Anglers who jig from a boat in salt water need a small two-speed conventional fishing reel with a lever drag. They drop a lure fast, work it all day with one hand on the rod, and then hold a fish that pulls harder than they can wind at full speed. With the lever back the spool must spin freely. Pushed forward, the lever must brake the line smoothly, and the handle must not run back. The angler changes speed with a thumb, easing the load to do it, and needs an audible warning when line runs out. The reel gets spray, not immersion, and is rinsed after use.

It sells through specialist dealers, in one right-handed size. The maker is a small precision machining shop. It can pay for small tools only, and one fitter builds each reel with hand tools.

| Need | Target or limit |
|---|---|
| Volume | 1,500 a year |
| Line held | 500 m of 0.28 mm |
| Line wound per handle turn, full spool | fast: 90 cm or more; slow: 55 cm or less |
| Braking at full lever, full spool | 135 N or more |
| Line pull to be borne | 157 N (16 kg) |
| Thumb force on the lever | 50 N at most |
| Handle run-back | 3° at most |
| Thumb force to change speed | 20 N at most |
| Body beside the rod, without the handle | at most 10 mm below the top of the rod's seat |
| Mass | 640 g at most |
| Rod seat, for 18 to 22 mm rods | takes a foot 65 mm long, 12.5 mm wide at its tips, hollowed to radius 11 mm |
| Factory cost | 180 euros |

---

**What 16 kg does to a small reel**

500 m of 0.28 mm line is 31 cm³ of solid line, or about 39 cm³ as wound. A spool with 54 mm flanges, 30 mm apart at the rim, over a 15 mm arbor holds about 52 cm³ up to a diameter of 53 mm. At that diameter a pull of 157 N is 157 × 26.5 mm = 4.2 N m on the spool.

One spool turn winds 166 mm, so 90 cm needs a ratio above 5.4 and 55 cm one below 3.3. I take 91:15, or 6.07, and 48:16, or 3.0. In low gear the full pull asks 12.5 N m at the crank, which is 147 N on a handle of 85 mm throw. In high gear it would be nearly 300 N, so the second speed is needed. I size the drive for 12.6 N m.

Line leaving the top of a full spool pulls 59 mm above the foot's mounting face: 9.3 N m. Taken about the edge of the foot's 24 mm plate, that is some 475 N on the far pair of M3 screws. Four screws hold the foot.

**Braking without crushing the bearings**

The brake is one friction washer, glued and keyed to the spool, against a ground stainless disc on the pinions. The washer is phenolic laminate, 47 mm outside, with a mean radius of about 20.6 mm. With an assumed friction of 0.17, 157 N on the line needs about 1,190 N between the faces. A brake of half that radius would be lighter, but would need 2,400 N, and the small thrust bearing that I can fit is rated at 1.6 kN static. So the brake fills the flange.

The force must not pass through the spool's radial bearings. A collar on the spool shaft pushes eight disc springs, then the thrust bearing, then the spool. The force returns through disc and pinions into an angular contact bearing in the gear plate, and the shaft pulls back on the same plate. The sleeve between the spool's two bearings is 13.9 mm long between shoulders 14 mm apart, so it can't preload them. The shaft's weakest section is its 4.5 mm thread, cut by flats 3.5 mm apart: about 11.4 mm², so 104 MPa.

**A lever that a thumb can push**

The lever turns a cam, and a follower that can't turn draws the shaft outward by 1.11 mm over 135°. As drawn, the first 0.31 mm closes the gap at the washer, and the remaining 0.80 mm squeezes the springs; the preset knob can take up 0.11 mm of the gap. A steep start and a gentle finish put most of the travel where the angler adjusts.

Friction sets the cam's size. With 0.1 at the ramps and 0.08 at the PTFE washer behind the cam, ramps at a mean radius of 4 mm need 42 N at the knob at Full. The worst place is the end of the middle slope, at 72°, with about 45 N. Ramps at 10 mm radius would be easier to cut, but would need nearly 70 N at Full. A threaded knob on the shaft sets the starting point, and a ball plunger clicks along a moulded quadrant.

Without a stop the knob could press the springs flat, at over 200 N of drag, and such an overload could break the drive and throw the handle at a hand. So a set screw in the knob's end meets the end of the shaft. The fitter sets it on each reel with the lever at Full and 4.0 N m on the spool, which is 150 N at full line.

**Two speeds beside a rod**

Both gear pairs stay in mesh, and a cross key in the hollow crank shaft picks one main gear. Sliding the gears themselves would take at least 11.3 mm of travel, the sum of the two face widths; the key needs 5 mm. The gap between the gears' hubs is 2.8 mm and the key 2.5 mm, so it can't lock both. A centre button pushes it in against a spring, a latch holds it, and a side tab lets it go.

The crank axis is 26.5 mm from the spool's. Straight below, the 27 mm radius housing would hang 18 mm below the top of the rod's seat. Leaned 50° forward, it hangs 8.6 mm below.

**Stopping the handle**

A roller clutch on the crank shaft stops it at once, but in high gear the full pull would load it with 25 N m. Pawls on the pinions see only 4.2 N m. Two pawls stand 114° apart round a 30-tooth wheel, nine and a half teeth, so one catches within 6° of the pinion. That is 2° at the crank in low gear, and the key's play adds at least 2°, so pawls alone would miss the 3° limit. I fit both. Under a heavy pull, clutch and shaft must give up to 1° in high gear, or 2° in low, before a pawl catches and takes over.

**Pieces and how they are made**

The frame is one piece of 6061-T6, turned from tube and then milled. A die casting would need a large tool. Separate plates on posts would leave the fitter to align them, and the spool runs only 0.25 mm from the frame so that 0.28 mm line can't slip past. Gear plate, palm plate, spool and drag cover are 6061-T6 too, with bearing seats and registers bored together where they can be. All are anodised.

Gears, pinions, shafts, cam, follower and pawls are stainless 420, hardened. 17-4 PH or 440C would bear salt better, but one hardenable steel through one heat treatment suits the cost aim. The gears are hobbed, so the pinions are two nested pieces: in one piece, the larger would block the hob of the smaller. Flat pieces are laser-cut from sheet. The foot is milled from 6061-T6 as well, though its wedged tongues and saddle take long milling. Cast in 316 it would weigh 21 g more. Under the full pull the rod seat's hood holds the rear tongue with some 170 N, which bends the foot at its rear screws with 3.4 N m. That is about 160 MPa beside its window, where 6061-T6 yields near 275 and a cast aluminium at little more than 160. The foot also has two M4 threads for a rod clamp. The crank's collar and the lever are aluminium too, 10 g lighter than in stainless; 100 N on the lever's knob puts about 55 MPa on its neck. Quadrant and latch are small mouldings in glass-filled nylon. The grip is hard rubber moulded over an aluminium core and cross bar.

Bearings, clutch, disc springs, plunger, bushes, clips and screws are bought, so the seats follow standard sizes.

**Building it**

The fitter screws the foot to the frame. The spool is built on the bench with its bearings, brake, shaft and springs. The palm plate gets its clicker and goes on, and the spool slides in from the gear side. The gear plate is filled with bearings, crank shaft, gears, pawls and cover, then screwed on. Quadrant, lever, cam, follower and preset knob follow, and the knob's stop is set. Then come collar, crank arm, nut, hub housing and button. The nut gets 6 N m, or about 3 kN, since the aluminium collar bears on only 24 mm² of the shaft's shoulder: 125 MPa.

**Check against the brief**

- Line held: met, about 52 cm³ against 39.
- Line per turn: met, 101 cm against 90, and 50 cm against 55.
- Free spool: to be tested. The preset leaves 0.2 mm at the washer, and the runout of disc and spool must stay below that.
- Warning: to be tested. The clicker gives 24 clicks a spool turn; if they are too quiet, its ring spring must be stiffer.
- Braking: to be tested. Shaft, bearings and disc give an estimated 0.14 mm, so I set the preset for a gap of 0.2 mm and expect about 150 N.
- Pull of 157 N: to be tested. With 12.6 N m at the crank, gear root stress is estimated at 460 MPa in high gear and 330 in low. If no pawl catches in high gear, the clutch takes 25 N m, about twice what its size is rated for, and that tooth stress doubles. So the give of clutch and shaft has to be worked out, and the ratchet made finer if it is too small to bring a pawl in.
- Lever force: to be tested. The cam asks about 45 N at worst, and the ball plunger adds to it: on leaving the notch at Strike, the sum may reach 50 N, the limit. Reworked slopes or a weaker plunger must lower it.
- Smooth braking: missed. Between about 29° and 48° from Free the lever may not stay where it is put; the last weak spot below says why.
- Run-back: to be tested. The clutch should hold it near zero, and a pawl within about 2° under a heavy pull.
- Speed change: met by calculation, about 15 N from the spring at full press and 1 N of rubbing at the latch, against 20.
- Body beside the rod: met, 8.6 mm against 10.
- Foot: met, 65 mm long, 12.5 mm at the tips, radius 11 mm.
- Mass: to be tested. I aimed at 580 g and estimate 639 g, 1 g under the limit, which is too near to trust until a reel is weighed. The wide hardened gears and stiffened grip add to it. Halving the high gear's face would double its root stress, so I keep it. With foot, collar and lever in stainless, their 6.1 cm³ would add 31 g and make 670 g, so they are aluminium. If the reel comes out too heavy, the grip's rubber must be slimmed.
- Cost: not costed. The single hard steel, the frame from tube, the standard bearings and the small moulds serve it; the foot's long milling doesn't. Quotes and the fitter's hours have to be set against the 180 euros before release.
- Volume: every piece suits 1,500 a year without a large tool.

Weak spots, all still open:

- 420 needs rinsing, which the brief promises, and grease, which the leaflet must ask for.
- Our hardening gives the clutch's raceway 55 HRC, where such a clutch wants 58. The crank shaft must be of a harder steel, such as 440C, or the clutch's lower rating be worked out.
- A long run at full drag heats washer and disc. 100 m at 150 N makes 15 kJ, which would warm the 90 g of spool, cover and disc by some 200 K if none escaped, and could burn a thumb on the spool. Any brake makes as much heat, so the leaflet in the box must warn against touching the spool after such a run. Phenolic laminate stands little over 120 °C for long: the temperature has to be worked out and measured, and washer and glue must change unless it stays within their limits.
- Sealing is against splashes only. Whether it keeps out salt spray and rinsing water has to be tested, and seals added if it doesn't.
- The knob's stop also keeps the angler from taking up wear. With springs and shaft together giving about 1,160 N/mm near Full, 0.1 mm off the washer costs some 15 N of drag and leaves 135 N, the least allowed. A dealer must then set the stop anew, again to 4.0 N m; whether dealers will has yet to be asked.
- With the preset at a gap of 0.2 mm, the ramp is too steep to lock itself between about 29° and 48° from Free. It can push the lever back with up to about 10 N, and the clicks may not hold it there. The brake would then let go, so the steep part must end where the washer meets the disc, and the rest rise gently enough to lock. An even rise over the 106° that are left would lock, but would ask about 55 N at Full. Slopes, spring travel and the lever's swing therefore have to be worked out together, and the hold tried on a greased cam. The model that follows lacks this change, which holds up its release.

design.py (build123d, millimetres) builds the pieces and their assembly, and ends with product, the parts list, where each made piece names the folder of its shop programs. Part 1 of 3:

FILE: design.py
"""Two-speed lever-drag jigging reel, right-handed, with the lever at Strike and the crank in high gear."""
from math import acos, asin, cos, degrees, hypot, pi, radians, sin, sqrt, tan

from build123d import *

# Each piece is drawn about its own axis, z. Stations are z, from the frame's gear-side face toward the palm side.

# Frame
FRAME_W, GEAR_SIDE_D, PALM_SIDE_D, FRAME_BORE = 50.5, 68, 64, 54.5
TAPER_Z, TAPER_L = 10, 38
LIP_Z, LIP_BORE, RING_POCKET_RS, RING_POCKET_Z = 46.5, 46, (28.5, 31.7), 4.5
MID, OPENING_W, OPENING_R = 25.5, 34.4, 5
BAR_TOP, BAR_RISE, CHEVRON_TIP, CHEVRON_END, WINDOW_R, PAD_BLEND = -1.5, 4, -16.6, -8.3, 3.5, 3
PAD_W, PAD_Y, PAD_TOP_Y, PAD_GROOVE_R, PAD_D = 25.4, -32.5, -25.8, 20, 69.5
RELIEF_ANGLE, RELIEF_TILT, RELIEF_R, RELIEF_Z = -38, 11, 32, 43
# Bevel rows: distance from the middle and angle above the axis, at the opening's edge and at the outer crease
TOP_BEVEL_DEPTH, LOW_BEVEL_DEPTH = 3.3, 1.4
TOP_BEVEL = [(0, -3, 0, -12), (5, -2.5, 5.5, -9.5), (10, -1, 11.5, -6), (14.5, 2, 17, -2), (17, 8, 20.3, 6), (17.2, 18, 21.2, 18),
             (17.2, 32, 21.8, 32), (17.2, 46, 22.6, 46), (17.2, 60, 23.5, 60), (17.2, 75, 24.2, 75), (17.2, 90, 24.5, 90)]
LOW_BEVEL = [(0, -29, 0, -24), (3, -27.5, 3, -22.5), (6.5, -24.5, 7, -19.5), (10, -21.5, 11.5, -16), (13.5, -19, 16.5, -12.5), (16, -20.5, 19.8, -13.5),
             (17.1, -25, 20.7, -22), (17.2, -32, 20.6, -32), (17.2, -41, 20.2, -41), (17.2, -50, 19.6, -50), (17.2, -57, 18.8, -57), (17.2, -63, 17.5, -63)]

# Foot: for an 18 to 22 mm rod reel seat; the saddle is straight from tip to tip, and the tongues wedge under the hoods
FOOT_T, FOOT_L, SEAT_R, SADDLE_Z, KEEL_Z, ARCH_Y, ARCH_R = 2.5, 65, 11, -2.9, -3.9, -30.1, 19.8
TONGUE_ROOT, TONGUE_TIP, TONGUE_AT, WEDGE, WEDGE_AT, WEDGE_R = 19.6, 12.5, 15, 10, 12, 20
FOOT_PLATE, LOBE_SPAN, LOBE_W = 24, 43, 10
FOOT_SCREWS, FOOT_POCKET_D, FOOT_PLAY = (15, 24), 7, 0.8
FOOT_SEAT_Y, FOOT_WINDOW = -29, (22, 12, 4)

# Gear plate; its -y points to the crank, which lies LEAN degrees forward of straight down
LEAN, CENTRES, HOUSING_R, BLEND_R = 50, 26.5, 27, 20
RIM_Z, PLATE_Z, PLATE_FACE_D, SHOULDER_Z, FACE_Z, NOSE_R = -8.5, -12, 59, -15, -22, 14
BOSS_D, BOSS_Z = 25.4, -35
SPIGOT_D, SPIGOT_Z, PIVOT_D, PIVOT_Z = 23, -40, 12, -24.6
INNER_BOSS_D, INNER_BOSS_Z, GEAR_BEARING_Z, CLUTCH_Z, CLUTCH_LIP_D = 28, -12.4, -18.2, -34.4, 16.5
FLOOR_Z, GEAR_ROOM_R, PINION_ROOM_R, POCKET_R, POCKET_Z = -14.5, 24.5, 11.2, 30.5, -10
PAWL_ROOM_D, PLATE_POCKETS = 50, [(6, 4, 63), (19.5, 40, 80), (6, 114, 175)]  # inner radius, angles
MOAT_RS, MOAT_Z, CORNER_R = (INNER_BOSS_D / 2, 20), -20.3, 2.6
REGISTER_H, REGISTER_W, FIT, LEAD_IN = 1.5, 1.7, 0.05, 0.3
PLATE_SCREW_R, PLATE_SCREW_ANGLES, PLATE_SEAT_Z = 29.6, (-22, 90, 202), -5.5
COVER_T, COVER_SCREW_R, COVER_SCREW_ANGLES = 1.2, 25, (205, 270, 335)
LAP_R, LAP_ANGLE, DRAIN_D, DRAIN_ANGLE = 32.6, 54, 1.5, 314  # the cover laps into the frame, and drains at its lowest

# Palm plate and clicker
PALM_RIM_Z, DOME_Z, PALM_IN_Z = 54.5, 60.7, 49.5
SCOOP_Y, SCOOP = 14, [(17, 61), (28, 56.4), (48, 53.3)]  # radius about SCOOP_Y, z
PALM_SCREW_R, PALM_SCREW_ANGLES, PALM_SEAT_Z = 25.5, (33, 147, 213, 327), 52
WHEEL_ROOM_D, COLLAR_ROOM, SOCKET_Z, PIN_Z, PIN_SLOT_Z = 28.4, (11, 52), 59, 53.4, 56.4
PALM_POCKETS = [(7.7, 21.5, 0, 62, 56.3), (7.7, 21.5, 118, 180, 56.3), (7.7, 21.5, -76, -4, 53.5), (7.7, 21.5, 184, 256, 53.5),
                *[(24, 30, a0, a1, 53.5) for a0, a1 in ((-20, 24), (42, 70), (110, 138), (156, 200))]]  # radii, angles, floor
CLICK_Y, CLICK_TRAVEL, CLICK_D, CLICK_PAD_Z, CLICK_TOP_Z, CLICK_STEM, CLICK_PIN = 19, 2.5, 7.6, 58, 61.7, 4, 3
PLATE_T = 2  # lever, ratchet wheel and pawls
CLICK_TEETH, CLICK_TIP_R, CLICK_ROOT_R, CLICK_WHEEL_T, CLICK_SCREW_R = 24, 13.6, 12.3, 1.5, 9.7
CLICK_NOSE, CLICK_TAIL, CLICK_PAWL_W, CLICK_PAWL_T, CLICK_SWEEP_D = 3.5, 3.7, 4.8, 3, 9.6
CLICK_CLIP = (1.9, 4.5, 0.5)  # DIN 6799: groove, outside, thickness; narrower than the pawl, so that the click wheel passes it
RING_R, RING_WIRE, RING_EYE, RING_LEG, RING_FINGER = 21.5, 1.2, 1.7, 1, 3.5  # the ring spring only centres the pawl
RING_BOSS_D, RING_Z = 5, 49.1  # it stands free of the plate, on a boss
DETENT_WIRE, DETENT_CURL, DETENT_Z = 0.8, 2, 51.3  # the button snaps between the curls of a spring of its own, at 4 N

# Spool
SPOOL_D, SPOOL_Z, FLANGE_Z, ARBOR_D, BAND_D, BAND_W = 54, 2, 44, 15, 16, 4.8
FLANK = [(SPOOL_D, 15.2), (24, 11.2), (ARBOR_D, 6)]  # diameter, distance from the middle
RING_DS, GROOVE_R = (36, 43, 50), 1
HUB_D, HUB_Z, SPOOL_BORE, DISH = 24, 47, 10, [(51, 42), (43, 40.8), (34, 39.6)]
MOUTH_D, MOUTH_Z, MOUTH_PITCH, DRAG_ROOM_D = 50, 4.6, 0.5, 48.4
DRAG_D, DRAG_Z, WASHER_T, WASHER_KEY, WELL_D, WELL_Z = 47, 7, 1, (35, 33), 30, 11
LEFT_BEARING_Z, RIGHT_BEARING_Z, DISC_BEARING_Z, SLEEVE_D = 14, 33, 4, 7.8
SLEEVE_PLAY = 0.1  # the sleeve is shorter than the spool's shoulders, so that it can't preload the bearings
THRUST_Z, THRUST_SEAT_L, STACK_ROOM_D = 37.4, 2, 14.6  # a thrust bearing takes the drag's force past the spool's bearings
DISC_TS, DISC_HUB_D, DISC_SLOT_Z, DRAG_COVER_T = (2.7, 0.9), 16, 2.3, 1.1  # thick at the hub, thin at the rim
SHAFT_D, SHAFT_STEM, SHAFT_STEP_ZS, SHAFT_ENDS, SHAFT_COLLAR = 6, 4.5, (3.8, 4.6), (-35.7, 56.8), (10, 1.5)
SHAFT_FLATS, SHAFT_FLATS_Z, SHAFT_THREAD_Z, PRESET_PITCH = 3.5, -25.5, -29.5, 0.5  # the flats key the cam follower
SHAFT_PIN, SHAFT_PLAY, STACK_FREE, STACK_FITTED = (2, 10), 0.04, 6.8, 6.05  # the shaft slides in its bearings

# Drag control; lever angles count from the middle of the quadrant
SWING, STRIKE, CLICK_STEP = 135, 52.5, 7.5
LEVER_Z, LEVER_L, LEVER_HUB_D, LEVER_NECK, KNOB_D, KNOB_H = -22.5, 26.5, 24, 9, 17, 6.7
SHOE_D, SHOE_BAND_ZS = 16.4, (-18.8, -15.4)
SHOE_SCREWS, SHOE_GAP, HOOK_GAP = [(-2.8, -4.6), (2.8, -4.6)], 0.2, 0.15
PLUNGER_D, PLUNGER_L, BALL_D, BALL_STROKE, DIMPLE_D, NOTCH_D = 4, 9, 2.5, 0.8, 0.8, 2.1  # deep notches mark Free and Strike
QUADRANT_RS, RAIL_R, RAIL_ZS, BLOCK_Z, QUADRANT_END, END_SLOPE, DRAFT = (22.5, 29), 30.7, (-15.5, -19), -21, 100, 45, 1
QUADRANT_SCREW_R, QUADRANT_SCREW_ANGLES, QUADRANT_SEAT_Z, QUADRANT_TAP = 26.3, (-3, 183), -16, 5.5
CAM_D, CAM_Z = 24.5, -31.2
CAM_KEY, CAM_ROOM_D, CAM_WASHER_T, CAM_FLOOR_Z = (17, 15), 21, 0.5, -26.2
# The ramps lie close to the axis, so that their friction has little leverage; they close the drag early and then rise gently
RAMP = [(20, 0), (48, 0.62), (72, 0.89), (160, 1.2)]  # degrees from Free, lift
RAMP_RS, RAMP_GAP, RAMP_GAP_AT = (2.7, 5.3), 2, -10
RIDGE_R, RIDGE_W, RIDGE_H, HEAD_D, HEAD_H, ORING = 5, 2.4, 1.4, 16, 3, (14, 1)
KNURL_DEPTH, KNOB_KNURL, PRESET_KNURL, BAND_KNURL = 0.3, (44, 8), (60, 6), (44, 8)  # points round it, rows
PRESET_ZS, SKIRT_D = (-32.4, -39), 19.5
PRESET_STOP, PRESET_SPARE = (3, 3), 0.11  # a set screw in the knob's end; it meets the shaft's end PRESET_SPARE further in

# Gears (module, teeth, profile shift) and anti-reverse, all
HIGH_PINION, HIGH_GEAR, LOW_PINION, LOW_GEAR = (0.5, 15, 0.5), (0.5, 91, -0.5), (0.8, 16, 0.6), (0.8, 48, 0.65)
PRESSURE, BACKLASH = 20, 0.05
HIGH_ZS, HIGH_WEB_ZS, LOW_ZS, LOW_HUB_Z, PINION_SPLIT_Z, RATCHET_Z = (-14.2, -8), (-11.9, -9.6), (-7.5, -2.4), -6.8, -7.6, -2
SLEEVE_KEY, SLEEVE_END_Z, HUB_KEY = (6.7, 5.8), 3.2, (11.7, 9)
HIGH_WEB, LOW_WEB, SPOKE, NOTCHES, SPACER_DS = (10.4, 20.4), (11.4, 16.5), 10, 6, (19.2, 22.2)  # a spoke takes SPOKE degrees
RATCHET_TEETH, RATCHET_TIP_R, RATCHET_ROOT_R = 30, 10.5, 9.6
PAWL_PIVOT, PAWL_EYE_D, PAWL_BACK = (11, 11.8), 7.2, 13  # the load draws a pawl in, and one alone bears it
PAWL_ANGLES, PAWL_LIFTS = (28, 142), (0, 2.5)
POST_D, POST_HEAD, POST_SEAT_Z, POST_TAP = 4, (6.5, 1.2), -4, 6.5
PAWL_WIRE, PAWL_WIRE_EYE, PAWL_WIRE_L, PAWL_WIRE_TAIL, PAWL_ANCHOR = 0.6, 1.35, 19.5, 6.5, (14.65, -17.3)
SHELF, LUG_R, LUG_Y = (19.5, -58, -30), 4, -12  # each spring lies on a shelf (radius, angles), at mid-height of its pawl, with its tail against a lug

# Crank and shift
CRANK_D, CRANK_FLATS, CRANK_ENDS, NUT_D, NUT_PITCH, CLIP_D = 12, 9.5, (-52, -0.4), 10, 0.75, 11.5
KEY_D, KEY_L, KEY_Z, SHIFT_TRAVEL = 2.5, 16, -10.4, 5
ROD_D, ROD_COLLAR, ROD_NECK, SPRING_ZS, ROD_SHOULDER_Z = 5, 7, 4, (-44, -24), -56.8
ROD_SEAT_Z, ROD_END_Z, BUTTON_HUB_D = -59.3, -63.6, 6
ARM_ANGLE, THROW, ARM_T, ARM_Z, ARM_WIDTHS, SECOND_SEAT = 83, 85, 5, -42, (23, 14), -14
OFFSET, OFFSET_AT, OFFSET_ANGLE, OFFSET_R, ARM_EDGE_R = 8, 47, 45, 5, 1
COLLAR_D, HUB_HOUSING_D, HUB_END_Z, EAR_T, EAR_R, EAR_FLARE, EAR_SCREWS = 25, 25, -60.5, 3, 3.2, 3, [(-8, -13.5), (8, -13.5)]
NUT_AF, LATCH_ZS, LATCH_W, LATCH_TAIL, LATCH_SEAT, WEB_Z = 16, (-53.8, -52.2), 10, -5.6, -11, -55
TAB_W, TAB_RS, TAB_ZS = 12, (14.6, 18.8), (-61, -48.5)
BUTTON_D, BUTTON_RIM_D, BUTTON_ZS = 16.2, 17.2, (-60.3, -65.7)

# Grip; rows: z, top, bottom, half thickness, fullness of the section
GRIP_ANGLE, NECK_D, FERRULE_ZS, RIVET_HEAD = 63, 15, (-39.9, -43.4), (10, 1.2)
SPINDLE_D, SPINDLE_FLANGE, SPINDLE_BORE, BUSH, BUSH_Z = 8, 13, 5, (8, 10, 8), -41.9
CORE_D, CORE_BORE, CORE_END_Z, CORE_GROOVES = 12.5, 9.3, -88, (-72, -80)
T_BAR_ENDS, T_BAR_W, T_BAR_T, T_BAR_HUB_D, T_BAR_BORE, T_BAR_TIGHT = (-38, 26), 6, 5, 16, 12, 0.04  # stiffens the wings
SCREW_WAY, CAP_D, CAP_Z, CAP_ROOM, CAP_TIGHT = 12.6, 14, -90, (9, -92.5), 0.2
GRIP = [(-43.4, 7.4, -7.4, 7.4, 2), (-50, 7.6, -7.6, 7.5, 2), (-57, 8.3, -8.3, 7.7, 2), (-64, 9.8, -9.8, 8, 2), (-69, 11.5, -12.4, 8.4, 2),
        (-73, 14, -17.5, 8.9, 2.1), (-76, 17.7, -25, 9.4, 2.2), (-78.5, 22.6, -32, 9.8, 2.4), (-81, 27.2, -37.6, 10.1, 2.5), (-84.5, 31.7, -43, 10.3, 2.6),
        (-89, 33, -46.2, 10, 2.6), (-93.1, 31.6, -45.2, 8.3, 2.6), (-95.4, 28.1, -42, 5.7, 2.6), (-96.3, 23.5, -37, 3.4, 2.5), (-96.6, 19, -32, 1.5, 2.4)]

# Ball bearings and clutch: bore, outside, width
B686, MR126, B726, B6901, B6801, THRUST, CLUTCH = (6, 13, 5), (6, 12, 4), (6, 19, 6), (12, 24, 6), (12, 21, 5), (6, 14, 5), (12, 18, 16)
TIGHT, SLIP, KEY_TIGHT = 0.015, 0.01, 0.02  # outer rings and the shift key are pressed in, journals slip in
LIGHT_SEAT, SPOOL_SEAT, THRUST_SEAT, PINION_SEAT, GEAR_SEAT, CRANK_SEAT = (bearing[1] - TIGHT for bearing in (B686, MR126, THRUST, B726, B6901, B6801))
CLUTCH_SEAT = CLUTCH[1] - 0.025  # R6, as a drawn cup wants in light metal

CRANK = (0, -CENTRES)
AXIS_HEIGHT = HOUSING_R + CENTRES * cos(radians(LEAN))
FRONT = Plane((0, 0, MID), x_dir=(0, 0, 1), z_dir=(-1, 0, 0))
UNDER = Plane((0, PAD_Y, MID), x_dir=(1, 0, 0), z_dir=(0, -1, 0))
ARM_OUT_Z, LEVER_OUT_Z, STACK_Z = ARM_Z - ARM_T, LEVER_Z - PLATE_T, THRUST_Z + THRUST[2]
HIGH_RATIO, LOW_RATIO = HIGH_GEAR[1] / HIGH_PINION[1], LOW_GEAR[1] / LOW_PINION[1]
PAWL_WIRE_Z = RATCHET_Z + PLATE_T / 2
RISE = (RAMP[3][1] - RAMP[2][1]) / (RAMP[3][0] - RAMP[2][0])  # of the working slope, a degree
LIFT = RAMP[2][1] + RISE * (SWING / 2 + STRIKE - RAMP[2][0])  # from Free to Strike
RIDGE_Z = CAM_FLOOR_Z - LIFT - RIDGE_R * hypot(1, degrees(RISE) / RAMP_RS[0])
HEAD_Z = round(RIDGE_Z + RIDGE_R - RIDGE_H - HEAD_H, 1)
FLOOR_OF_DRAG, PRESET_FLOOR_Z = DRAG_Z + WASHER_T, PRESET_ZS[1] + 2.3
CUT, KEEP = Mode.SUBTRACT, Mode.INTERSECT


def polar(r, angle, centre=(0, 0)):
    return centre[0] + r * cos(radians(angle)), centre[1] + r * sin(radians(angle))


def turn(point, angle):
    return tuple(Vector(*point).rotate(Axis.Z, angle))[:2]


PLATE_SCREWS = [polar(PLATE_SCREW_R, a) for a in PLATE_SCREW_ANGLES]
PALM_SCREWS = [polar(PALM_SCREW_R, a) for a in PALM_SCREW_ANGLES]
COVER_SCREWS = [polar(COVER_SCREW_R, a, CRANK) for a in COVER_SCREW_ANGLES]
QUADRANT_SCREWS = [polar(QUADRANT_SCREW_R, a) for a in QUADRANT_SCREW_ANGLES]
CLICK_SCREWS = [polar(CLICK_SCREW_R, a) for a in (90, 210, 330)]
FOOT_HOLES = [(i * FOOT_SCREWS[0] / 2, k * FOOT_SCREWS[1] / 2) for i in (-1, 1) for k in (-1, 1)]
POSTS = [turn(PAWL_PIVOT, a) for a in PAWL_ANGLES]
ANCHORS = [turn(PAWL_ANCHOR, a) for a in PAWL_ANGLES]
LUGS = [turn((PAWL_ANCHOR[0] + PAWL_WIRE_EYE + PAWL_WIRE / 2 + LUG_R, LUG_Y), a) for a in PAWL_ANGLES]
CLAMP_HOLES = [(0, k * (LOBE_SPAN - LOBE_W) / 2) for k in (-1, 1)]  # M4, for the studs of a rod clamp
RING_SCREW = (0, RING_LEG - sqrt((RING_R - RING_EYE) ** 2 - (2 * RING_EYE) ** 2))


def turned(*rows, mode=Mode.ADD):
    """Revolves rows of (diameter, z); a third number is a radius there or, if negative, a chamfer."""
    with BuildSketch(Plane.XZ) as half:
        Polygon(*[(d / 2, z) for d, z, *_ in rows], align=None)
        for d, z, edge in (row for row in rows if len(row) > 2):
            (fillet if edge > 0 else chamfer)(half.vertices().sort_by_distance((d / 2, z))[0], abs(edge))
    revolve(half.sketch, Axis.Z, mode=mode)


def rounds(d, z0, z1, at=((0, 0),), mode=Mode.ADD):
    with Locations(*[(x, y, (z0 + z1) / 2) for x, y in at]):
        Cylinder(d / 2, abs(z1 - z0), mode=mode)


def holes(d, z0, z1, at=((0, 0),)):
    rounds(d, z0, z1, at, CUT)


def sinks(d, z, way, at):
    """90 degree countersinks in the face at z, which looks along way."""
    with Locations(*[Location((x, y, z), (90 + 90 * way, 0, 0)) for x, y in at]):
        Cone(d / 2, 0.15, d / 2 - 0.15, align=(Align.CENTER, Align.CENTER, Align.MIN), mode=CUT)


def seat(d, z0, z1, at=(0, 0)):
    """A bearing's seat, with a lead-in at its mouth, z0."""
    way = 1 if z1 > z0 else -1
    holes(d, z0, z1, [at])
    with Locations(Location((*at, z0), (90 - 90 * way, 0, 0))):
        Cone(d / 2 + LEAD_IN, d / 2 - LEAD_IN, 2 * LEAD_IN, align=(Align.CENTER, Align.CENTER, Align.MIN), mode=CUT)


def slab(sketch, z0, z1, mode=Mode.ADD, taper=0):
    faces = [face if face.normal_at().Z * (z1 - z0) > 0 else -face for face in (Pos(0, 0, z0) * sketch).faces()]
    extrude(faces, abs(z1 - z0), taper=taper, mode=mode)


def knurl(d, z0, z1, count, rows):
    """A solid length with a diamond knurl: rows of points, each half a pitch round from the last."""
    radii = (d / 2 - 0.01, d / 2 - KNURL_DEPTH)
    stars = [Wire.make_polygon([(*polar(radii[(k + row) % 2], 180 * k / count), z0 + (z1 - z0) * row / rows) for k in range(2 * count)]) for row in range(rows + 1)]
    holes(d + 1, z0, z1)
    add(Solid.make_loft(stars, ruled=True))


def rounded(w, h, r, y=0):
    with BuildSketch() as s:
        with Locations((0, y)):
            RectangleRounded(w, h, r) if 2 * r < min(w, h) else SlotOverall(max(w, h), 2 * r, rotation=90 * (h > w))
    return s.sketch


def hexagon(across):
    with BuildSketch() as s:
        RegularPolygon(across / 2, 6, major_radius=False)
    return s.sketch


def double_d(d, flats, play=0):
    with BuildSketch() as s:
        Circle((d + play) / 2)
        Rectangle(flats + play, 2 * d, mode=KEEP)
    return s.sketch


def flats(across, z0, z1, count=2):
    with Locations((0, 0, (z0 + z1) / 2)), PolarLocations(across / 2 + 5, count):
        Box(10, 30, abs(z1 - z0), mode=CUT)

def egg(r0, r1, y1):
    """Two circles, at the origin and at y1, and the tangents between them."""
    a = degrees(asin((r0 - r1) / y1))
    with BuildSketch() as s:
        Circle(r0)
        with Locations((0, y1)):
            Circle(r1)
        Polygon(polar(r0, a), polar(r1, a, (0, y1)), polar(r1, 180 - a, (0, y1)), polar(r0, 180 - a), align=None)
    return s.sketch


def sector(r0, r1, a0, a1):
    with BuildSketch() as s:
        Circle(r1)
        Circle(r0, mode=CUT)
        Polygon((0, 0), *[polar(2 * r1, 180 + (a1 - a0) * k / 4) for k in range(-2, 3)], align=None, mode=KEEP)
    return Rot(0, 0, (a0 + a1) / 2 - 180) * s.sketch


def window(r0, r1, a0, a1, r):
    with BuildSketch() as s:
        add(sector(r0, r1, a0, a1))
        fillet(s.vertices().filter_by(lambda v: min(hypot(v.X - x, v.Y - y) for q in (r0, r1) for x, y in (polar(q, a0), polar(q, a1))) < 0.01), r)
    return s.sketch


def gear_d(module, teeth, shift):
    return module * (teeth + 2 + 2 * shift)


def gear(module, teeth, shift):
    """Involute teeth, the first on +x."""
    r, alpha = module * teeth / 2, radians(PRESSURE)
    base, tip = r * cos(alpha), gear_d(module, teeth, shift) / 2
    root = tip - 2.25 * module
    involute = lambda a: tan(a) - a
    half = lambda q: degrees((module * (pi / 2 + 2 * shift * tan(alpha)) - BACKLASH) / (2 * r) + involute(alpha) - involute(acos(min(base / q, 1))))
    flank = [(q, half(q)) for q in (root, (root + tip) / 2, tip)]
    with BuildLine() as tooth:
        up, down = (ThreePointArc(*[polar(q, side * h) for q, h in flank]) for side in (-1, 1))
        Line(up @ 1, down @ 1)
        Line(down @ 0, polar(root, 360 / teeth - flank[0][1]))
    return Face(Wire([Rot(0, 0, 360 * k / teeth) * edge for k in range(teeth) for edge in tooth.edges()]))


def frame_r(z):
    return GEAR_SIDE_D / 2 - (GEAR_SIDE_D - PALM_SIDE_D) / 2 * min(max(z - TAPER_Z, 0) / TAPER_L, 1) ** 2

def bevel_rails(rows, depth):
    """The three edges of the wedge that bevels an opening; the bevel lies between the first two."""
    on_frame = lambda w, a, under=0: Vector(*polar(frame_r(MID + w) - under, 180 - a), MID + w)
    corners = []
    for w0, a0, w1, a1 in rows:
        crease = on_frame(w1, a1)
        edge = on_frame(w0, a0, min(depth, (on_frame(w0, a0) - crease).length))
        low, high = edge + (edge - crease) * 0.4, crease + (crease - edge) * 0.4
        corners.append([low, high, Vector(low.X * 1.3, low.Y * 1.3, low.Z)])
    return [Edge.make_spline(list(points), parameters=list(range(len(rows)))) for points in zip(*corners)]


def frame_bevels():
    behind = lambda rows: [(w0, 180 - a0, w1, 180 - a1) for w0, a0, w1, a1 in rows]
    gear_side = lambda rows: [(-w0, a0, -w1, a1) for w0, a0, w1, a1 in rows]
    top, low = TOP_BEVEL + behind(TOP_BEVEL[-2::-1]), gear_side(LOW_BEVEL[:0:-1]) + LOW_BEVEL
    return [bevel_rails(rows, TOP_BEVEL_DEPTH) for rows in (top, gear_side(top))] + [bevel_rails(rows, LOW_BEVEL_DEPTH) for rows in (low, behind(low))]


def palm_reliefs():
    for a in (RELIEF_ANGLE, 180 - RELIEF_ANGLE):
        with Locations(Rot(0, 0, a) * Pos(RELIEF_R, 0, RELIEF_Z) * Rot(0, -RELIEF_TILT, 0)):
            Box(10, 40, 50, align=(Align.MIN, Align.CENTER, Align.CENTER), mode=CUT)


def make_frame_blank():
    with BuildPart() as p:
        with BuildSketch(Plane.YZ):
            with BuildLine():
                taper = ThreePointArc(*[(frame_r(z), z) for z in (TAPER_Z, TAPER_Z + TAPER_L / 2, TAPER_Z + TAPER_L)])
                Polyline(taper @ 1, (PALM_SIDE_D / 2, FRAME_W), (LIP_BORE / 2, FRAME_W), (LIP_BORE / 2, LIP_Z),
                         (FRAME_BORE / 2, LIP_Z), (FRAME_BORE / 2, 0), (GEAR_SIDE_D / 2, 0), taper @ 0)
            make_face()
        revolve(axis=Axis.Z)
    return p.part


def pad_ring():
    """The turned band that the foot pad is left from."""
    z0, z1 = MID - OPENING_W / 2, MID + OPENING_W / 2
    with BuildPart() as p:
        turned((FRAME_BORE + 2, z0), (GEAR_SIDE_D - 0.4, z0), (PAD_D, z0 + 1), (PAD_D, z1 - 3), (PALM_SIDE_D, z1), (FRAME_BORE + 2, z1))
    return p.part


def make_frame():
    w = OPENING_W / 2
    with BuildPart() as p:
        add(pad_ring())
        Box(PAD_W, GEAR_SIDE_D, 2 * FRAME_W, align=(Align.CENTER, Align.MAX, Align.CENTER), mode=KEEP)
        add(make_frame_blank())
        with BuildSketch(FRONT) as opening:
            with BuildLine():
                bar = ThreePointArc((-w, BAR_TOP + BAR_RISE), (0, BAR_TOP), (w, BAR_TOP + BAR_RISE))
                Polyline(bar @ 1, (w, 40), (-w, 40), bar @ 0)
            make_face()
            fillet(opening.vertices().group_by(Axis.Y)[0], OPENING_R)
        extrude(amount=40, both=True, mode=CUT)
        with BuildPart(mode=Mode.PRIVATE) as port:
            with BuildSketch(FRONT.offset(PAD_W / 2)) as chevron:
                Polygon((-w, -40), (w, -40), (w, CHEVRON_END), (0, CHEVRON_TIP), (-w, CHEVRON_END), align=None)
                fillet(chevron.vertices().filter_by(lambda v: v.Y > -40), WINDOW_R)
            extrude(amount=30)
            with BuildSketch(Plane.XZ), Locations((-PAD_W / 2, MID)):
                RectangleRounded(40, OPENING_W, PAD_BLEND, align=(Align.MAX, Align.CENTER))
            extrude(amount=40, mode=KEEP)
        add([port.part, port.part.mirror(Plane.YZ)], mode=CUT)
        with BuildSketch(FRONT):
            add(rounded(OPENING_W, 8, WINDOW_R, PAD_TOP_Y + 4))
        extrude(amount=PAD_W / 2 + PAD_BLEND, both=True, mode=CUT)
        for rails in frame_bevels():
            sides = [Face.make_surface_from_curves(rails[k - 1], rails[k]) for k in range(3)]
            add(Solid(Shell(sides + [Face(Wire.make_polygon([rail @ end for rail in rails])) for end in (0, 1)])), mode=CUT)
        palm_reliefs()
        with BuildSketch(UNDER):
            Rectangle(40, OPENING_W)
            SlotOverall(LOBE_SPAN + FOOT_PLAY, LOBE_W + FOOT_PLAY, rotation=90)
        extrude(amount=5, mode=CUT)
        with Locations(Pos(0, ARCH_Y - ARCH_R, MID) * Rot(0, 90, 0)):
            Cylinder(PAD_GROOVE_R, 40, mode=CUT)
        with Locations(Pos(0, FOOT_SEAT_Y, MID) * Rot(-90, 0, 0)), GridLocations(*FOOT_SCREWS, 2, 2):
            Cylinder(3.4 / 2, 10, mode=CUT)
            Cylinder(FOOT_POCKET_D / 2, 5, align=(Align.CENTER, Align.CENTER, Align.MIN), mode=CUT)
        holes(2.5, 0, 6, [turn(xy, -LEAN) for xy in PLATE_SCREWS])
        holes(2.5, LIP_Z, FRAME_W, PALM_SCREWS)
        holes(CLICK_SWEEP_D, LIP_Z, FRAME_W, [(0, CLICK_Y)])  # room for the click pawl's tail
        for a0, a1 in zip(PLATE_SCREW_ANGLES, [*PLATE_SCREW_ANGLES[1:], PLATE_SCREW_ANGLES[0] + 360]):
            slab(window(*RING_POCKET_RS, a0 - LEAN + 6, a1 - LEAN - 6, 1.55), 0, RING_POCKET_Z, CUT)
        slab(sector(LAP_R, PAD_D / 2, 270 - LEAN - LAP_ANGLE, 270 - LEAN + LAP_ANGLE), 0, COVER_T + 0.1, CUT)
    return p.part


def make_foot():
    """z is up from the frame's pad, x along the rod."""
    crown, root, tip = ARCH_Y - PAD_Y, TONGUE_ROOT / 2, TONGUE_TIP / 2
    with BuildPart() as p:
        with BuildLine(Plane.XZ) as ridge:
            FilletPolyline((0, crown), (WEDGE_AT, crown), polar(FOOT_L / 2, -WEDGE, (WEDGE_AT, crown)), radius=WEDGE_R)
        with BuildSketch(Plane.YZ):
            with Locations((0, crown - ARCH_R)):
                Circle(ARCH_R)
            Rectangle(TONGUE_ROOT + 2, 10, mode=KEEP)
        sweep(path=ridge.wire())
        with BuildSketch(Plane.YZ):
            Polygon((tip, KEEL_Z), (root, -FOOT_T), (root, 5), (-root, 5), (-root, -FOOT_T), (-tip, KEEL_Z), align=None)
        extrude(amount=FOOT_L, mode=KEEP)
        with BuildSketch(mode=Mode.PRIVATE) as tongue:
            Polygon((0, -root), (TONGUE_AT, -root), (FOOT_L / 2, -tip), (FOOT_L / 2, tip), (TONGUE_AT, root), (0, root), align=None)
            fillet(tongue.vertices().group_by(Axis.X)[-1], 1.5)
        slab(tongue.sketch, -5, 5, KEEP)
        mirror(about=Plane.YZ)
        slab(rounded(FOOT_PLATE, OPENING_W - FOOT_PLAY, 4) + rounded(LOBE_W, LOBE_SPAN, LOBE_W / 2), -FOOT_T, 0)
        with Locations(Pos(0, 0, SADDLE_Z - SEAT_R) * Rot(0, 90, 0)):
            Cylinder(SEAT_R, 2 * FOOT_L, mode=CUT)
        slab(rounded(*FOOT_WINDOW), -5, 5, CUT)
        holes(3, -5, 1, FOOT_HOLES)
        holes(4, -5, 1, CLAMP_HOLES)
    return p.part


def gear_plate_outline():
    with BuildSketch() as s:
        with BuildLine():
            r0, r1 = GEAR_SIDE_D / 2 + BLEND_R, HOUSING_R + BLEND_R
            a0 = degrees(acos((r0 ** 2 + CENTRES ** 2 - r1 ** 2) / (2 * r0 * CENTRES)))
            a1 = degrees(acos((r1 ** 2 + CENTRES ** 2 - r0 ** 2) / (2 * r1 * CENTRES)))
            ring = CenterArc((0, 0), GEAR_SIDE_D / 2, a0 - 90, 360 - 2 * a0)
            housing = CenterArc(CRANK, HOUSING_R, 90 + a1, 360 - 2 * a1)
            RadiusArc(ring @ 1, housing @ 0, BLEND_R)
            RadiusArc(housing @ 1, ring @ 0, BLEND_R)
        make_face()
    return s.sketch


def make_gear_plate():
    slope = SHOULDER_Z - FACE_Z
    with BuildPart() as p:
        slab(gear_plate_outline(), 0, RIM_Z)
        turned((0, RIM_Z), (GEAR_SIDE_D, RIM_Z), (PLATE_FACE_D, PLATE_Z), (0, PLATE_Z))
        with BuildPart():
            slab(egg(NOSE_R, HOUSING_R, -CENTRES), 0, FACE_Z)
            with BuildPart(mode=KEEP):
                slab(egg(LEVER_HUB_D / 2 - 1 - FACE_Z, HOUSING_R - slope - FACE_Z, -CENTRES), 0, FACE_Z, taper=45)
        rounds(BOSS_D, FACE_Z, BOSS_Z, [CRANK])
        fillet(p.edges().filter_by(GeomType.CIRCLE).filter_by(lambda e: abs(e.radius - BOSS_D / 2) < 0.01).sort_by(Axis.Z)[-1], 1.5)
        rounds(SPIGOT_D, BOSS_Z, SPIGOT_Z, [CRANK])
        rounds(PIVOT_D - FIT, FACE_Z, PIVOT_Z)
        slab(sector(FRAME_BORE / 2 - REGISTER_W, (FRAME_BORE - FIT) / 2, -30, 210), 0, REGISTER_H)
        with BuildSketch(mode=Mode.PRIVATE) as pawl_room:
            Circle(PAWL_ROOM_D / 2)
            with Locations(*LUGS):
                Circle(LUG_R, mode=CUT)
        slab(pawl_room.sketch, 0, RATCHET_Z, CUT)
        for a in PAWL_ANGLES:
            slab(sector(SHELF[0], POCKET_R, a + SHELF[1], a + SHELF[2]), RATCHET_Z, PAWL_WIRE_Z - PAWL_WIRE / 2)
        for r, a0, a1 in PLATE_POCKETS:
            slab(window(r, POCKET_R, a0, a1, CORNER_R), REGISTER_H, POCKET_Z, CUT)
        with BuildSketch(mode=Mode.PRIVATE) as room:
            Circle(PINION_ROOM_R)
            with Locations(CRANK):
                Circle(GEAR_ROOM_R)
            with Locations(*[polar(COVER_SCREW_R + 4.3, a, CRANK) for a in COVER_SCREW_ANGLES]):
                Circle(6, mode=CUT)  # bosses for the cover's screws
        slab(room.sketch, 0, FLOOR_Z, CUT)
        rounds(INNER_BOSS_D, FLOOR_Z, INNER_BOSS_Z, [CRANK])
        slab(Pos(*CRANK) * window(*MOAT_RS, 130, 410, CORNER_R), FLOOR_Z, MOAT_Z, CUT)
        seat(PINION_SEAT, FLOOR_Z, FLOOR_Z - B726[2])
        holes(11.5, FLOOR_Z, FLOOR_Z - B726[2] - 0.3)
        holes(SHAFT_STEM, FLOOR_Z, PIVOT_Z)  # the spool shaft's bearing on this side
        seat(GEAR_SEAT, INNER_BOSS_Z, GEAR_BEARING_Z, CRANK)
        seat(CLUTCH_SEAT, GEAR_BEARING_Z, CLUTCH_Z, CRANK)
        seat(CRANK_SEAT, SPIGOT_Z, SPIGOT_Z + B6801[2], CRANK)
        holes(CLUTCH_LIP_D, CLUTCH_Z, SPIGOT_Z, [CRANK])
        holes(2.7, 0, PLATE_Z, PLATE_SCREWS)
        holes(4.8, PLATE_SEAT_Z, PLATE_Z, PLATE_SCREWS)
        holes(1.6, 0, -5, COVER_SCREWS)
        holes(2, PLATE_Z, PLATE_Z + QUADRANT_TAP, QUADRANT_SCREWS)
        holes(POST_D, RATCHET_Z, POST_SEAT_Z, POSTS)
        holes(3, POST_SEAT_Z, POST_SEAT_Z - POST_TAP, POSTS)
        holes(2, PAWL_WIRE_Z, RATCHET_Z - 5, ANCHORS)
    return p.part


def make_gear_cover():
    with BuildPart() as p:
        with BuildSketch() as s:
            with Locations(CRANK):
                Circle(HOUSING_R)
            Circle(LAP_R + 0.2, mode=CUT)
            fillet(s.vertices().filter_by(lambda v: -CENTRES + 1 < v.Y < -1), 0.6)
        extrude(amount=COVER_T)
        holes(1.8, 0, COVER_T, COVER_SCREWS)
        sinks(3.1, COVER_T, 1, COVER_SCREWS)
        holes(DRAIN_D, 0, COVER_T, [polar(GEAR_ROOM_R - DRAIN_D / 2, DRAIN_ANGLE, CRANK)])
    return p.part


def make_palm_blank():
    r, rise = PALM_SIDE_D / 2, DOME_Z - PALM_RIM_Z
    with BuildPart() as p:
        with BuildSketch(Plane.XZ):
            with BuildLine():
                dome = RadiusArc((0, DOME_Z), (r, PALM_RIM_Z), (r * r + rise * rise) / (2 * rise))
                Polyline(dome @ 1, (r, FRAME_W), ((LIP_BORE - FIT) / 2, FRAME_W), ((LIP_BORE - FIT) / 2, PALM_IN_Z), (0, PALM_IN_Z), dome @ 0)
            make_face()
        revolve(axis=Axis.Z)
        holes(WHEEL_ROOM_D, PALM_IN_Z, FRAME_W)
        holes(COLLAR_ROOM[0], FRAME_W, COLLAR_ROOM[1])
        holes(SHAFT_D, FRAME_W, SOCKET_Z)
    return p.part


DETENT_R = (CLICK_PIN + DETENT_WIRE) / 2 + 2 * DETENT_CURL
DETENT_ANGLE = degrees(asin(CLICK_TRAVEL / 2 / (DETENT_R - DETENT_CURL)))


def detent_pocket(longer=0):
    """It locates the detent spring along the button's way, and leaves it room to spread."""
    r = DETENT_R + DETENT_WIRE / 2
    y0, y1 = CLICK_Y - CLICK_TRAVEL / 2 - DETENT_CURL - DETENT_WIRE / 2 - FIT - longer, CLICK_Y + r + FIT
    return rounded(2 * r + 0.7, y1 - y0, 2.1, (y0 + y1) / 2)


def make_palm_plate():
    with BuildPart() as p:
        add(make_palm_blank())
        with BuildSketch(Plane.YZ.shift_origin((0, SCOOP_Y, 0))):
            with BuildLine():
                scoop = ThreePointArc(*SCOOP)
                Polyline(scoop @ 1, (SCOOP[2][0], 65), (SCOOP[0][0], 65), scoop @ 0)
            make_face()
        revolve(axis=Axis((0, SCOOP_Y, 0), (0, 0, 1)), mode=CUT)
        palm_reliefs()
        holes(2.7, FRAME_W, DOME_Z, PALM_SCREWS)
        holes(4.8, PALM_SEAT_Z, DOME_Z, PALM_SCREWS)
        for w, z in ((CLICK_STEM + 0.1, PALM_IN_Z), (CLICK_D + 0.6, CLICK_PAD_Z)):
            slab(rounded(w, w + CLICK_TRAVEL, w / 2, CLICK_Y - CLICK_TRAVEL / 2), z, DOME_Z, CUT)
        slab(detent_pocket(), PALM_IN_Z, DETENT_Z, CUT)
        slab(detent_pocket(5), PALM_IN_Z, FRAME_W, CUT)  # room for the pawl to swing
        slab(rounded(13, 2.1, 1.05), FRAME_W, PIN_SLOT_Z, CUT)
        rounds(RING_BOSS_D, RING_Z, PALM_IN_Z, [RING_SCREW])
        holes(2, RING_Z, PALM_IN_Z + 4, [RING_SCREW])
        for *sizes, z in PALM_POCKETS:
            slab(window(*sizes, 2.6), PALM_IN_Z, z, CUT)
    return p.part


def spool_grooves():
    """Diameter and z of the centres of the round grooves: capacity rings, and one each side of the band."""
    (d0, w0), (d1, w1) = FLANK[:2]
    rings = [(d, w1 + (w0 - w1) * (d - d1) / (d0 - d1) - 0.88 * GROOVE_R) for d in RING_DS]
    return [(d, MID + side * w) for side in (-1, 1) for d, w in rings + [(ARBOR_D + 1.4 * GROOVE_R, BAND_W / 2 + 1.05 * GROOVE_R)]]

def make_spool(knurled=True):
    left, right = ([(d, MID + side * w, r) for (d, w), r in zip(FLANK, (0.5, 4, 5))] for side in (-1, 1))
    with BuildPart() as p:
        turned((MOUTH_D, SPOOL_Z), (SPOOL_D, SPOOL_Z, -0.3), *left, *right[::-1], (SPOOL_D, FLANGE_Z, -0.3), (HUB_D, FLANGE_Z), (HUB_D, HUB_Z),
               (STACK_ROOM_D, HUB_Z), (STACK_ROOM_D, THRUST_Z + THRUST_SEAT_L + 1), (THRUST_SEAT, THRUST_Z + THRUST_SEAT_L), (THRUST_SEAT, THRUST_Z),
               (SPOOL_SEAT, THRUST_Z, -LEAD_IN), (SPOOL_SEAT, RIGHT_BEARING_Z), (SPOOL_BORE, RIGHT_BEARING_Z), (SPOOL_BORE, LEFT_BEARING_Z + B686[2]),
               (LIGHT_SEAT, LEFT_BEARING_Z + B686[2]), (LIGHT_SEAT, WELL_Z, -LEAD_IN), (WELL_D, WELL_Z), (WELL_D, FLOOR_OF_DRAG),
               (DRAG_ROOM_D, FLOOR_OF_DRAG), (DRAG_ROOM_D, MOUTH_Z), (MOUTH_D, MOUTH_Z))
        band = (BAND_D, MID - BAND_W / 2, MID + BAND_W / 2)
        knurl(*band, *BAND_KNURL) if knurled else rounds(*band)  # so that braided line doesn't slip
        holes(SPOOL_BORE, MID - BAND_W, MID + BAND_W)
        for d, z in spool_grooves():
            with Locations((0, 0, z)):
                Torus(d / 2, GROOVE_R, mode=CUT)
        slab(double_d(*WASHER_KEY), FLOOR_OF_DRAG, DRAG_Z + 0.3)
        holes(WELL_D, DRAG_Z, WELL_Z)
        for d, z in DISH:
            turned((HUB_D, z), (d, z), (d, FLANGE_Z), (HUB_D, FLANGE_Z), mode=CUT)
        holes(2, HUB_Z, HUB_Z - 5, CLICK_SCREWS)
    return p.part


def make_friction_washer():
    with BuildPart() as p:
        rounds(DRAG_D, DRAG_Z, FLOOR_OF_DRAG)
        slab(double_d(*WASHER_KEY, 0.5), DRAG_Z, FLOOR_OF_DRAG, CUT)
    return p.part

COVER_PINS = [(-18, 0), (18, 0)]  # for a pin spanner


def make_drag_cover():
    with BuildPart() as p:
        turned((DISC_HUB_D + 0.6, SPOOL_Z), (MOUTH_D, SPOOL_Z), (MOUTH_D, MOUTH_Z, -0.3), (DRAG_D, MOUTH_Z), (DRAG_D, SPOOL_Z + DRAG_COVER_T),
               (DISC_HUB_D + 0.6, SPOOL_Z + DRAG_COVER_T))
        holes(2.5, SPOOL_Z, SPOOL_Z + 0.7, COVER_PINS)
    return p.part


DISC_HUB_Z = RATCHET_Z + PLATE_T + 0.15  # the drag's thrust passes by the ratchet wheel


def make_drive_disc():
    end = DISC_BEARING_Z + B686[2]
    with BuildPart() as p:
        turned((SLEEVE_KEY[0], DISC_HUB_Z), (DISC_HUB_D, DISC_HUB_Z, -0.3), (DISC_HUB_D, DRAG_Z - DISC_TS[0]), (DRAG_D, DRAG_Z - DISC_TS[1]), (DRAG_D, DRAG_Z), (DISC_HUB_D, DRAG_Z),
               (DISC_HUB_D, end), (LIGHT_SEAT, end, -LEAD_IN), (LIGHT_SEAT, DISC_BEARING_Z), (10, DISC_BEARING_Z), (10, DISC_BEARING_Z - 0.3), (SLEEVE_KEY[0], DISC_BEARING_Z - 0.3))
        with Locations((0, 0, 0)):
            Box(HUB_KEY[1] + 0.1, 20, 2 * DISC_SLOT_Z, mode=CUT)
    return p.part


SLEEVE_ZS = (LEFT_BEARING_Z + B686[2], RIGHT_BEARING_Z - SLEEVE_PLAY)


def make_bearing_sleeve():
    with BuildPart() as p:
        rounds(SLEEVE_D, *SLEEVE_ZS)
        holes(SHAFT_D + 0.1, LEFT_BEARING_Z, RIGHT_BEARING_Z)
    return p.part


COLLAR_Z = STACK_Z + STACK_FITTED


def make_spool_shaft():
    d, stem, (z0, z1), (collar, w) = SHAFT_D - SHAFT_PLAY, SHAFT_STEM - SHAFT_PLAY, SHAFT_ENDS, SHAFT_COLLAR
    with BuildPart() as p:
        turned((0, z0), (SHAFT_STEM, z0, -0.4), (SHAFT_STEM, SHAFT_THREAD_Z), (stem, SHAFT_THREAD_Z), (stem, SHAFT_STEP_ZS[0], 1), (d, SHAFT_STEP_ZS[1]),
               (d, COLLAR_Z), (collar, COLLAR_Z), (collar, COLLAR_Z + w), (d, COLLAR_Z + w), (d, z1, -0.3), (0, z1))
        flats(SHAFT_FLATS, z0, SHAFT_FLATS_Z)
        with Locations(Pos(0, 0, PIN_Z) * Rot(0, 90, 0)):
            Cylinder(SHAFT_PIN[0] / 2, 10, mode=CUT)
    return p.part


def toothed(count, *corners):
    """A wheel from the corners of one tooth, each a radius and a share of the pitch."""
    return Polygon(*[polar(r, 360 * (k + share) / count) for k in range(count) for r, share in corners], align=None)


def make_click_wheel():
    with BuildPart() as p:
        with BuildSketch(Plane.XY.offset(HUB_Z)):
            toothed(CLICK_TEETH, (CLICK_ROOT_R, -0.08), (CLICK_ROOT_R, 0.08), (CLICK_TIP_R, 0.42), (CLICK_TIP_R, 0.58))
            Circle(B686[1] / 2, mode=CUT)
        extrude(amount=CLICK_WHEEL_T)
        holes(2.2, HUB_Z, FRAME_W, CLICK_SCREWS)
        sinks(4.5, HUB_Z + CLICK_WHEEL_T, 1, CLICK_SCREWS)
    return p.part


CLICK_PAWL_Z = DETENT_Z - DETENT_WIRE - CLICK_PAWL_T - 0.1
CLICK_GROOVE_W = CLICK_CLIP[2] + FIT
CLICK_CLIP_Z = CLICK_PAWL_Z - 0.15 - CLICK_GROOVE_W


def make_click_button():
    groove, z0, z1 = CLICK_CLIP[0], CLICK_CLIP_Z, CLICK_CLIP_Z + CLICK_GROOVE_W
    with BuildPart() as p:
        turned((0, z0 - 1), (CLICK_PIN, z0 - 1, -0.2), (CLICK_PIN, z0), (groove, z0), (groove, z1),
               (CLICK_PIN, z1), (CLICK_PIN, DETENT_Z + 0.1), (CLICK_STEM, DETENT_Z + 0.1), (CLICK_STEM, CLICK_PAD_Z + FIT),
               (CLICK_D, CLICK_PAD_Z + FIT), (CLICK_D, CLICK_TOP_Z, 1.2), (0, CLICK_TOP_Z))
    return p.part


def make_click_pawl():
    with BuildPart() as p:
        with BuildSketch(Plane.XY.offset(CLICK_PAWL_Z)):
            Circle(CLICK_PAWL_W / 2)
            Rectangle(CLICK_PAWL_W, CLICK_TAIL, align=(Align.CENTER, Align.MIN))  # the ring spring's fingers lie on its flanks
            Polygon((-0.2, -CLICK_NOSE), (0.2, -CLICK_NOSE), (1.4, -1.5), (-1.4, -1.5), align=None)
            Circle((CLICK_PIN + 0.1) / 2, mode=CUT)
        extrude(amount=CLICK_PAWL_T)
    return p.part


def wire(d, start, heading, moves):
    """Bent wire in the xy plane; a move is (length,) or (angle to the left, radius)."""
    at, edges = start, []
    for move in moves:
        if len(move) == 1:
            edges.append(Edge.make_line(at, polar(move[0], heading, at)))
        else:
            angle, r = move
            side = 90 if angle > 0 else -90
            centre = polar(r, heading + side, at)
            edges.append(Edge.make_three_point_arc(at, *[polar(r, heading - side + angle * share, centre) for share in (0.5, 1)]))
            heading += angle
        at = tuple(edges[-1] @ 1)[:2]
    with BuildPart() as p:
        with BuildSketch(Plane(edges[0] @ 0, z_dir=edges[0] % 0)):
            Circle(d / 2)
        sweep(path=Wire(edges))
    return p.part


FINGER_X = (CLICK_PAWL_W + RING_WIRE) / 2
RING_START, RING_NECK = (degrees(asin(x / (RING_R - RING_EYE))) for x in (FINGER_X + RING_EYE, 2 * RING_EYE))
RING_TIP = (FINGER_X, (RING_R - RING_EYE) * cos(radians(RING_START)) - RING_FINGER)
RING_HALF = [(RING_FINGER,), (-90 - RING_START, RING_EYE), (RING_START + RING_NECK - 180, RING_R), (-90 - RING_NECK, RING_EYE), (RING_LEG,)]
CLICK_SPRING = (RING_WIRE, RING_TIP, 90, RING_HALF + [(180, RING_EYE)] + RING_HALF[::-1])
CURL = 210  # degrees
CLICK_DETENT = (DETENT_WIRE, polar(DETENT_CURL, -DETENT_ANGLE - CURL, polar(DETENT_R - DETENT_CURL, -DETENT_ANGLE)), 90 - DETENT_ANGLE - CURL,
                2 * [(CURL / 2, DETENT_CURL)] + 2 * [(90 + DETENT_ANGLE, DETENT_R)] + 2 * [(CURL / 2, DETENT_CURL)])
PAWL_SPRING = (PAWL_WIRE, (PAWL_WIRE_EYE, PAWL_WIRE_TAIL), -90, [(PAWL_WIRE_TAIL,), (-180, PAWL_WIRE_EYE), (PAWL_WIRE_L,)])


def make_click_spring():
    return wire(*CLICK_SPRING)


def make_click_detent():
    return wire(*CLICK_DETENT)


def make_pawl_spring():
    return wire(*PAWL_SPRING)


def make_quadrant():
    (r0, r1), (under, top) = QUADRANT_RS, RAIL_ZS
    ends, stop = (90 - QUADRANT_END, 90 + QUADRANT_END), SWING / 2 + degrees(asin(SHOE_D / 2 / LEVER_L))
    with BuildPart() as p:
        for z in (PLATE_Z, BLOCK_Z):
            slab(window(r0, RAIL_R, *ends, 3), under, z, taper=DRAFT)
        slab(sector(r1, RAIL_R + 1, 90 - stop, 90 + stop), PLATE_Z, under, CUT, DRAFT)  # leaves the rail
        for a, way in zip(ends, (1, -1)):
            with Locations(Rot(0, 0, a) * Pos(LEVER_L, 0, under - 1) * Rot(-way * END_SLOPE, 0, 0)):
                Box(15, 20, 10, align=(Align.CENTER, Align.CENTER, Align.MAX), mode=CUT)
        slab(sector(r0 - 1, RAIL_R + 1, 90 - stop, 90 + stop), top, BLOCK_Z, CUT)  # leaves a stop at each end
        slab(sector(r0 + 2, r1 - 2, 92 - stop, 88 + stop), PLATE_Z, top + 2, CUT, DRAFT)
        sinks(DIMPLE_D, top, -1, [polar(LEVER_L, 90 - SWING / 2 + k * CLICK_STEP) for k in range(round(SWING / CLICK_STEP) + 1)])
        sinks(NOTCH_D, top, -1, [polar(LEVER_L, 90 + a) for a in (-SWING / 2, STRIKE)])
        holes(2.2, PLATE_Z, BLOCK_Z, QUADRANT_SCREWS)
        holes(4.2, QUADRANT_SEAT_Z, BLOCK_Z, QUADRANT_SCREWS)
    return p.part


def make_lever():
    with BuildPart() as p:
        with BuildSketch(Plane.XY.offset(LEVER_OUT_Z)) as s:
            Circle(LEVER_HUB_D / 2)
            Rectangle(LEVER_NECK, LEVER_L, align=(Align.CENTER, Align.MIN))
            with Locations((0, LEVER_L)):
                Circle(KNOB_D / 2)
            fillet(s.vertices().filter_by(lambda v: abs(abs(v.X) - LEVER_NECK / 2) < 0.01), 4)
            add(double_d(*CAM_KEY, 0.1), mode=CUT)
        extrude(amount=PLATE_T)
        holes(PLUNGER_D + 0.2, LEVER_Z, LEVER_OUT_Z, [(0, LEVER_L)])
        holes(2.2, LEVER_Z, LEVER_OUT_Z, [(x, y + LEVER_L) for x, y in SHOE_SCREWS])
    return p.part


def make_lever_knob():
    end = LEVER_OUT_Z - KNOB_H
    with BuildPart() as p:
        turned((0, LEVER_OUT_Z), (KNOB_D, LEVER_OUT_Z, -0.4), (KNOB_D, end, -0.8), (0, end))
        knurl(KNOB_D, end + 0.8, LEVER_OUT_Z - 0.4, *KNOB_KNURL)
        holes(PLUNGER_D + 0.2, LEVER_OUT_Z, end)  # the plunger is set through it
        holes(2, LEVER_OUT_Z, LEVER_OUT_Z - 4.5, SHOE_SCREWS)
    return p.part


SHOE_Z, HOOK_Z, SHOE_END_Z = RAIL_ZS[1] - SHOE_GAP, RAIL_ZS[0] + HOOK_GAP, PLATE_Z - 0.3


def make_shoe_blank():
    with BuildPart() as p:
        turned((0, LEVER_Z), (SHOE_D, LEVER_Z, -0.3), (SHOE_D, SHOE_END_Z - 2), (SHOE_D - 1, SHOE_END_Z), (0, SHOE_END_Z))
        rounds(KNOB_D, *SHOE_BAND_ZS)
    return p.part


def make_lever_shoe():
    with BuildPart() as p:
        add(make_shoe_blank())
        holes(2 * QUADRANT_RS[1] + 0.8, SHOE_Z, PLATE_Z, [(0, -LEVER_L)])
        holes(2 * RAIL_R + 0.8, SHOE_Z, HOOK_Z, [(0, -LEVER_L)])  # it hooks over the rail
        holes(PLUNGER_D, LEVER_Z, SHOE_Z)
        holes(2.2, LEVER_Z, SHOE_Z, SHOE_SCREWS)
        sinks(4.6, SHOE_Z, 1, SHOE_SCREWS)
    return p.part


CAM_END_Z, CAM_SHOULDER_Z, CAM_SEAT_Z = LEVER_Z - 0.1, LEVER_OUT_Z - 0.1, PIVOT_Z - CAM_WASHER_T
RIDGE_AT_FREE = LEAN + SWING / 2  # where the follower's ridge lies on the cam


def make_cam_blank(floor=CAM_FLOOR_Z - RAMP[-1][1]):
    with BuildPart() as p:
        turned((PIVOT_D + FIT, CAM_END_Z), (CAM_KEY[0], CAM_END_Z), (CAM_KEY[0], CAM_SHOULDER_Z), (CAM_D - 3, CAM_SHOULDER_Z), (CAM_D, LEVER_OUT_Z - 2),
               (CAM_D, CAM_Z, -0.5), (CAM_ROOM_D, CAM_Z), (CAM_ROOM_D, floor), (2 * RAMP_RS[0], floor), (2 * RAMP_RS[0], CAM_SEAT_Z), (PIVOT_D + FIT, CAM_SEAT_Z))
    return p.part
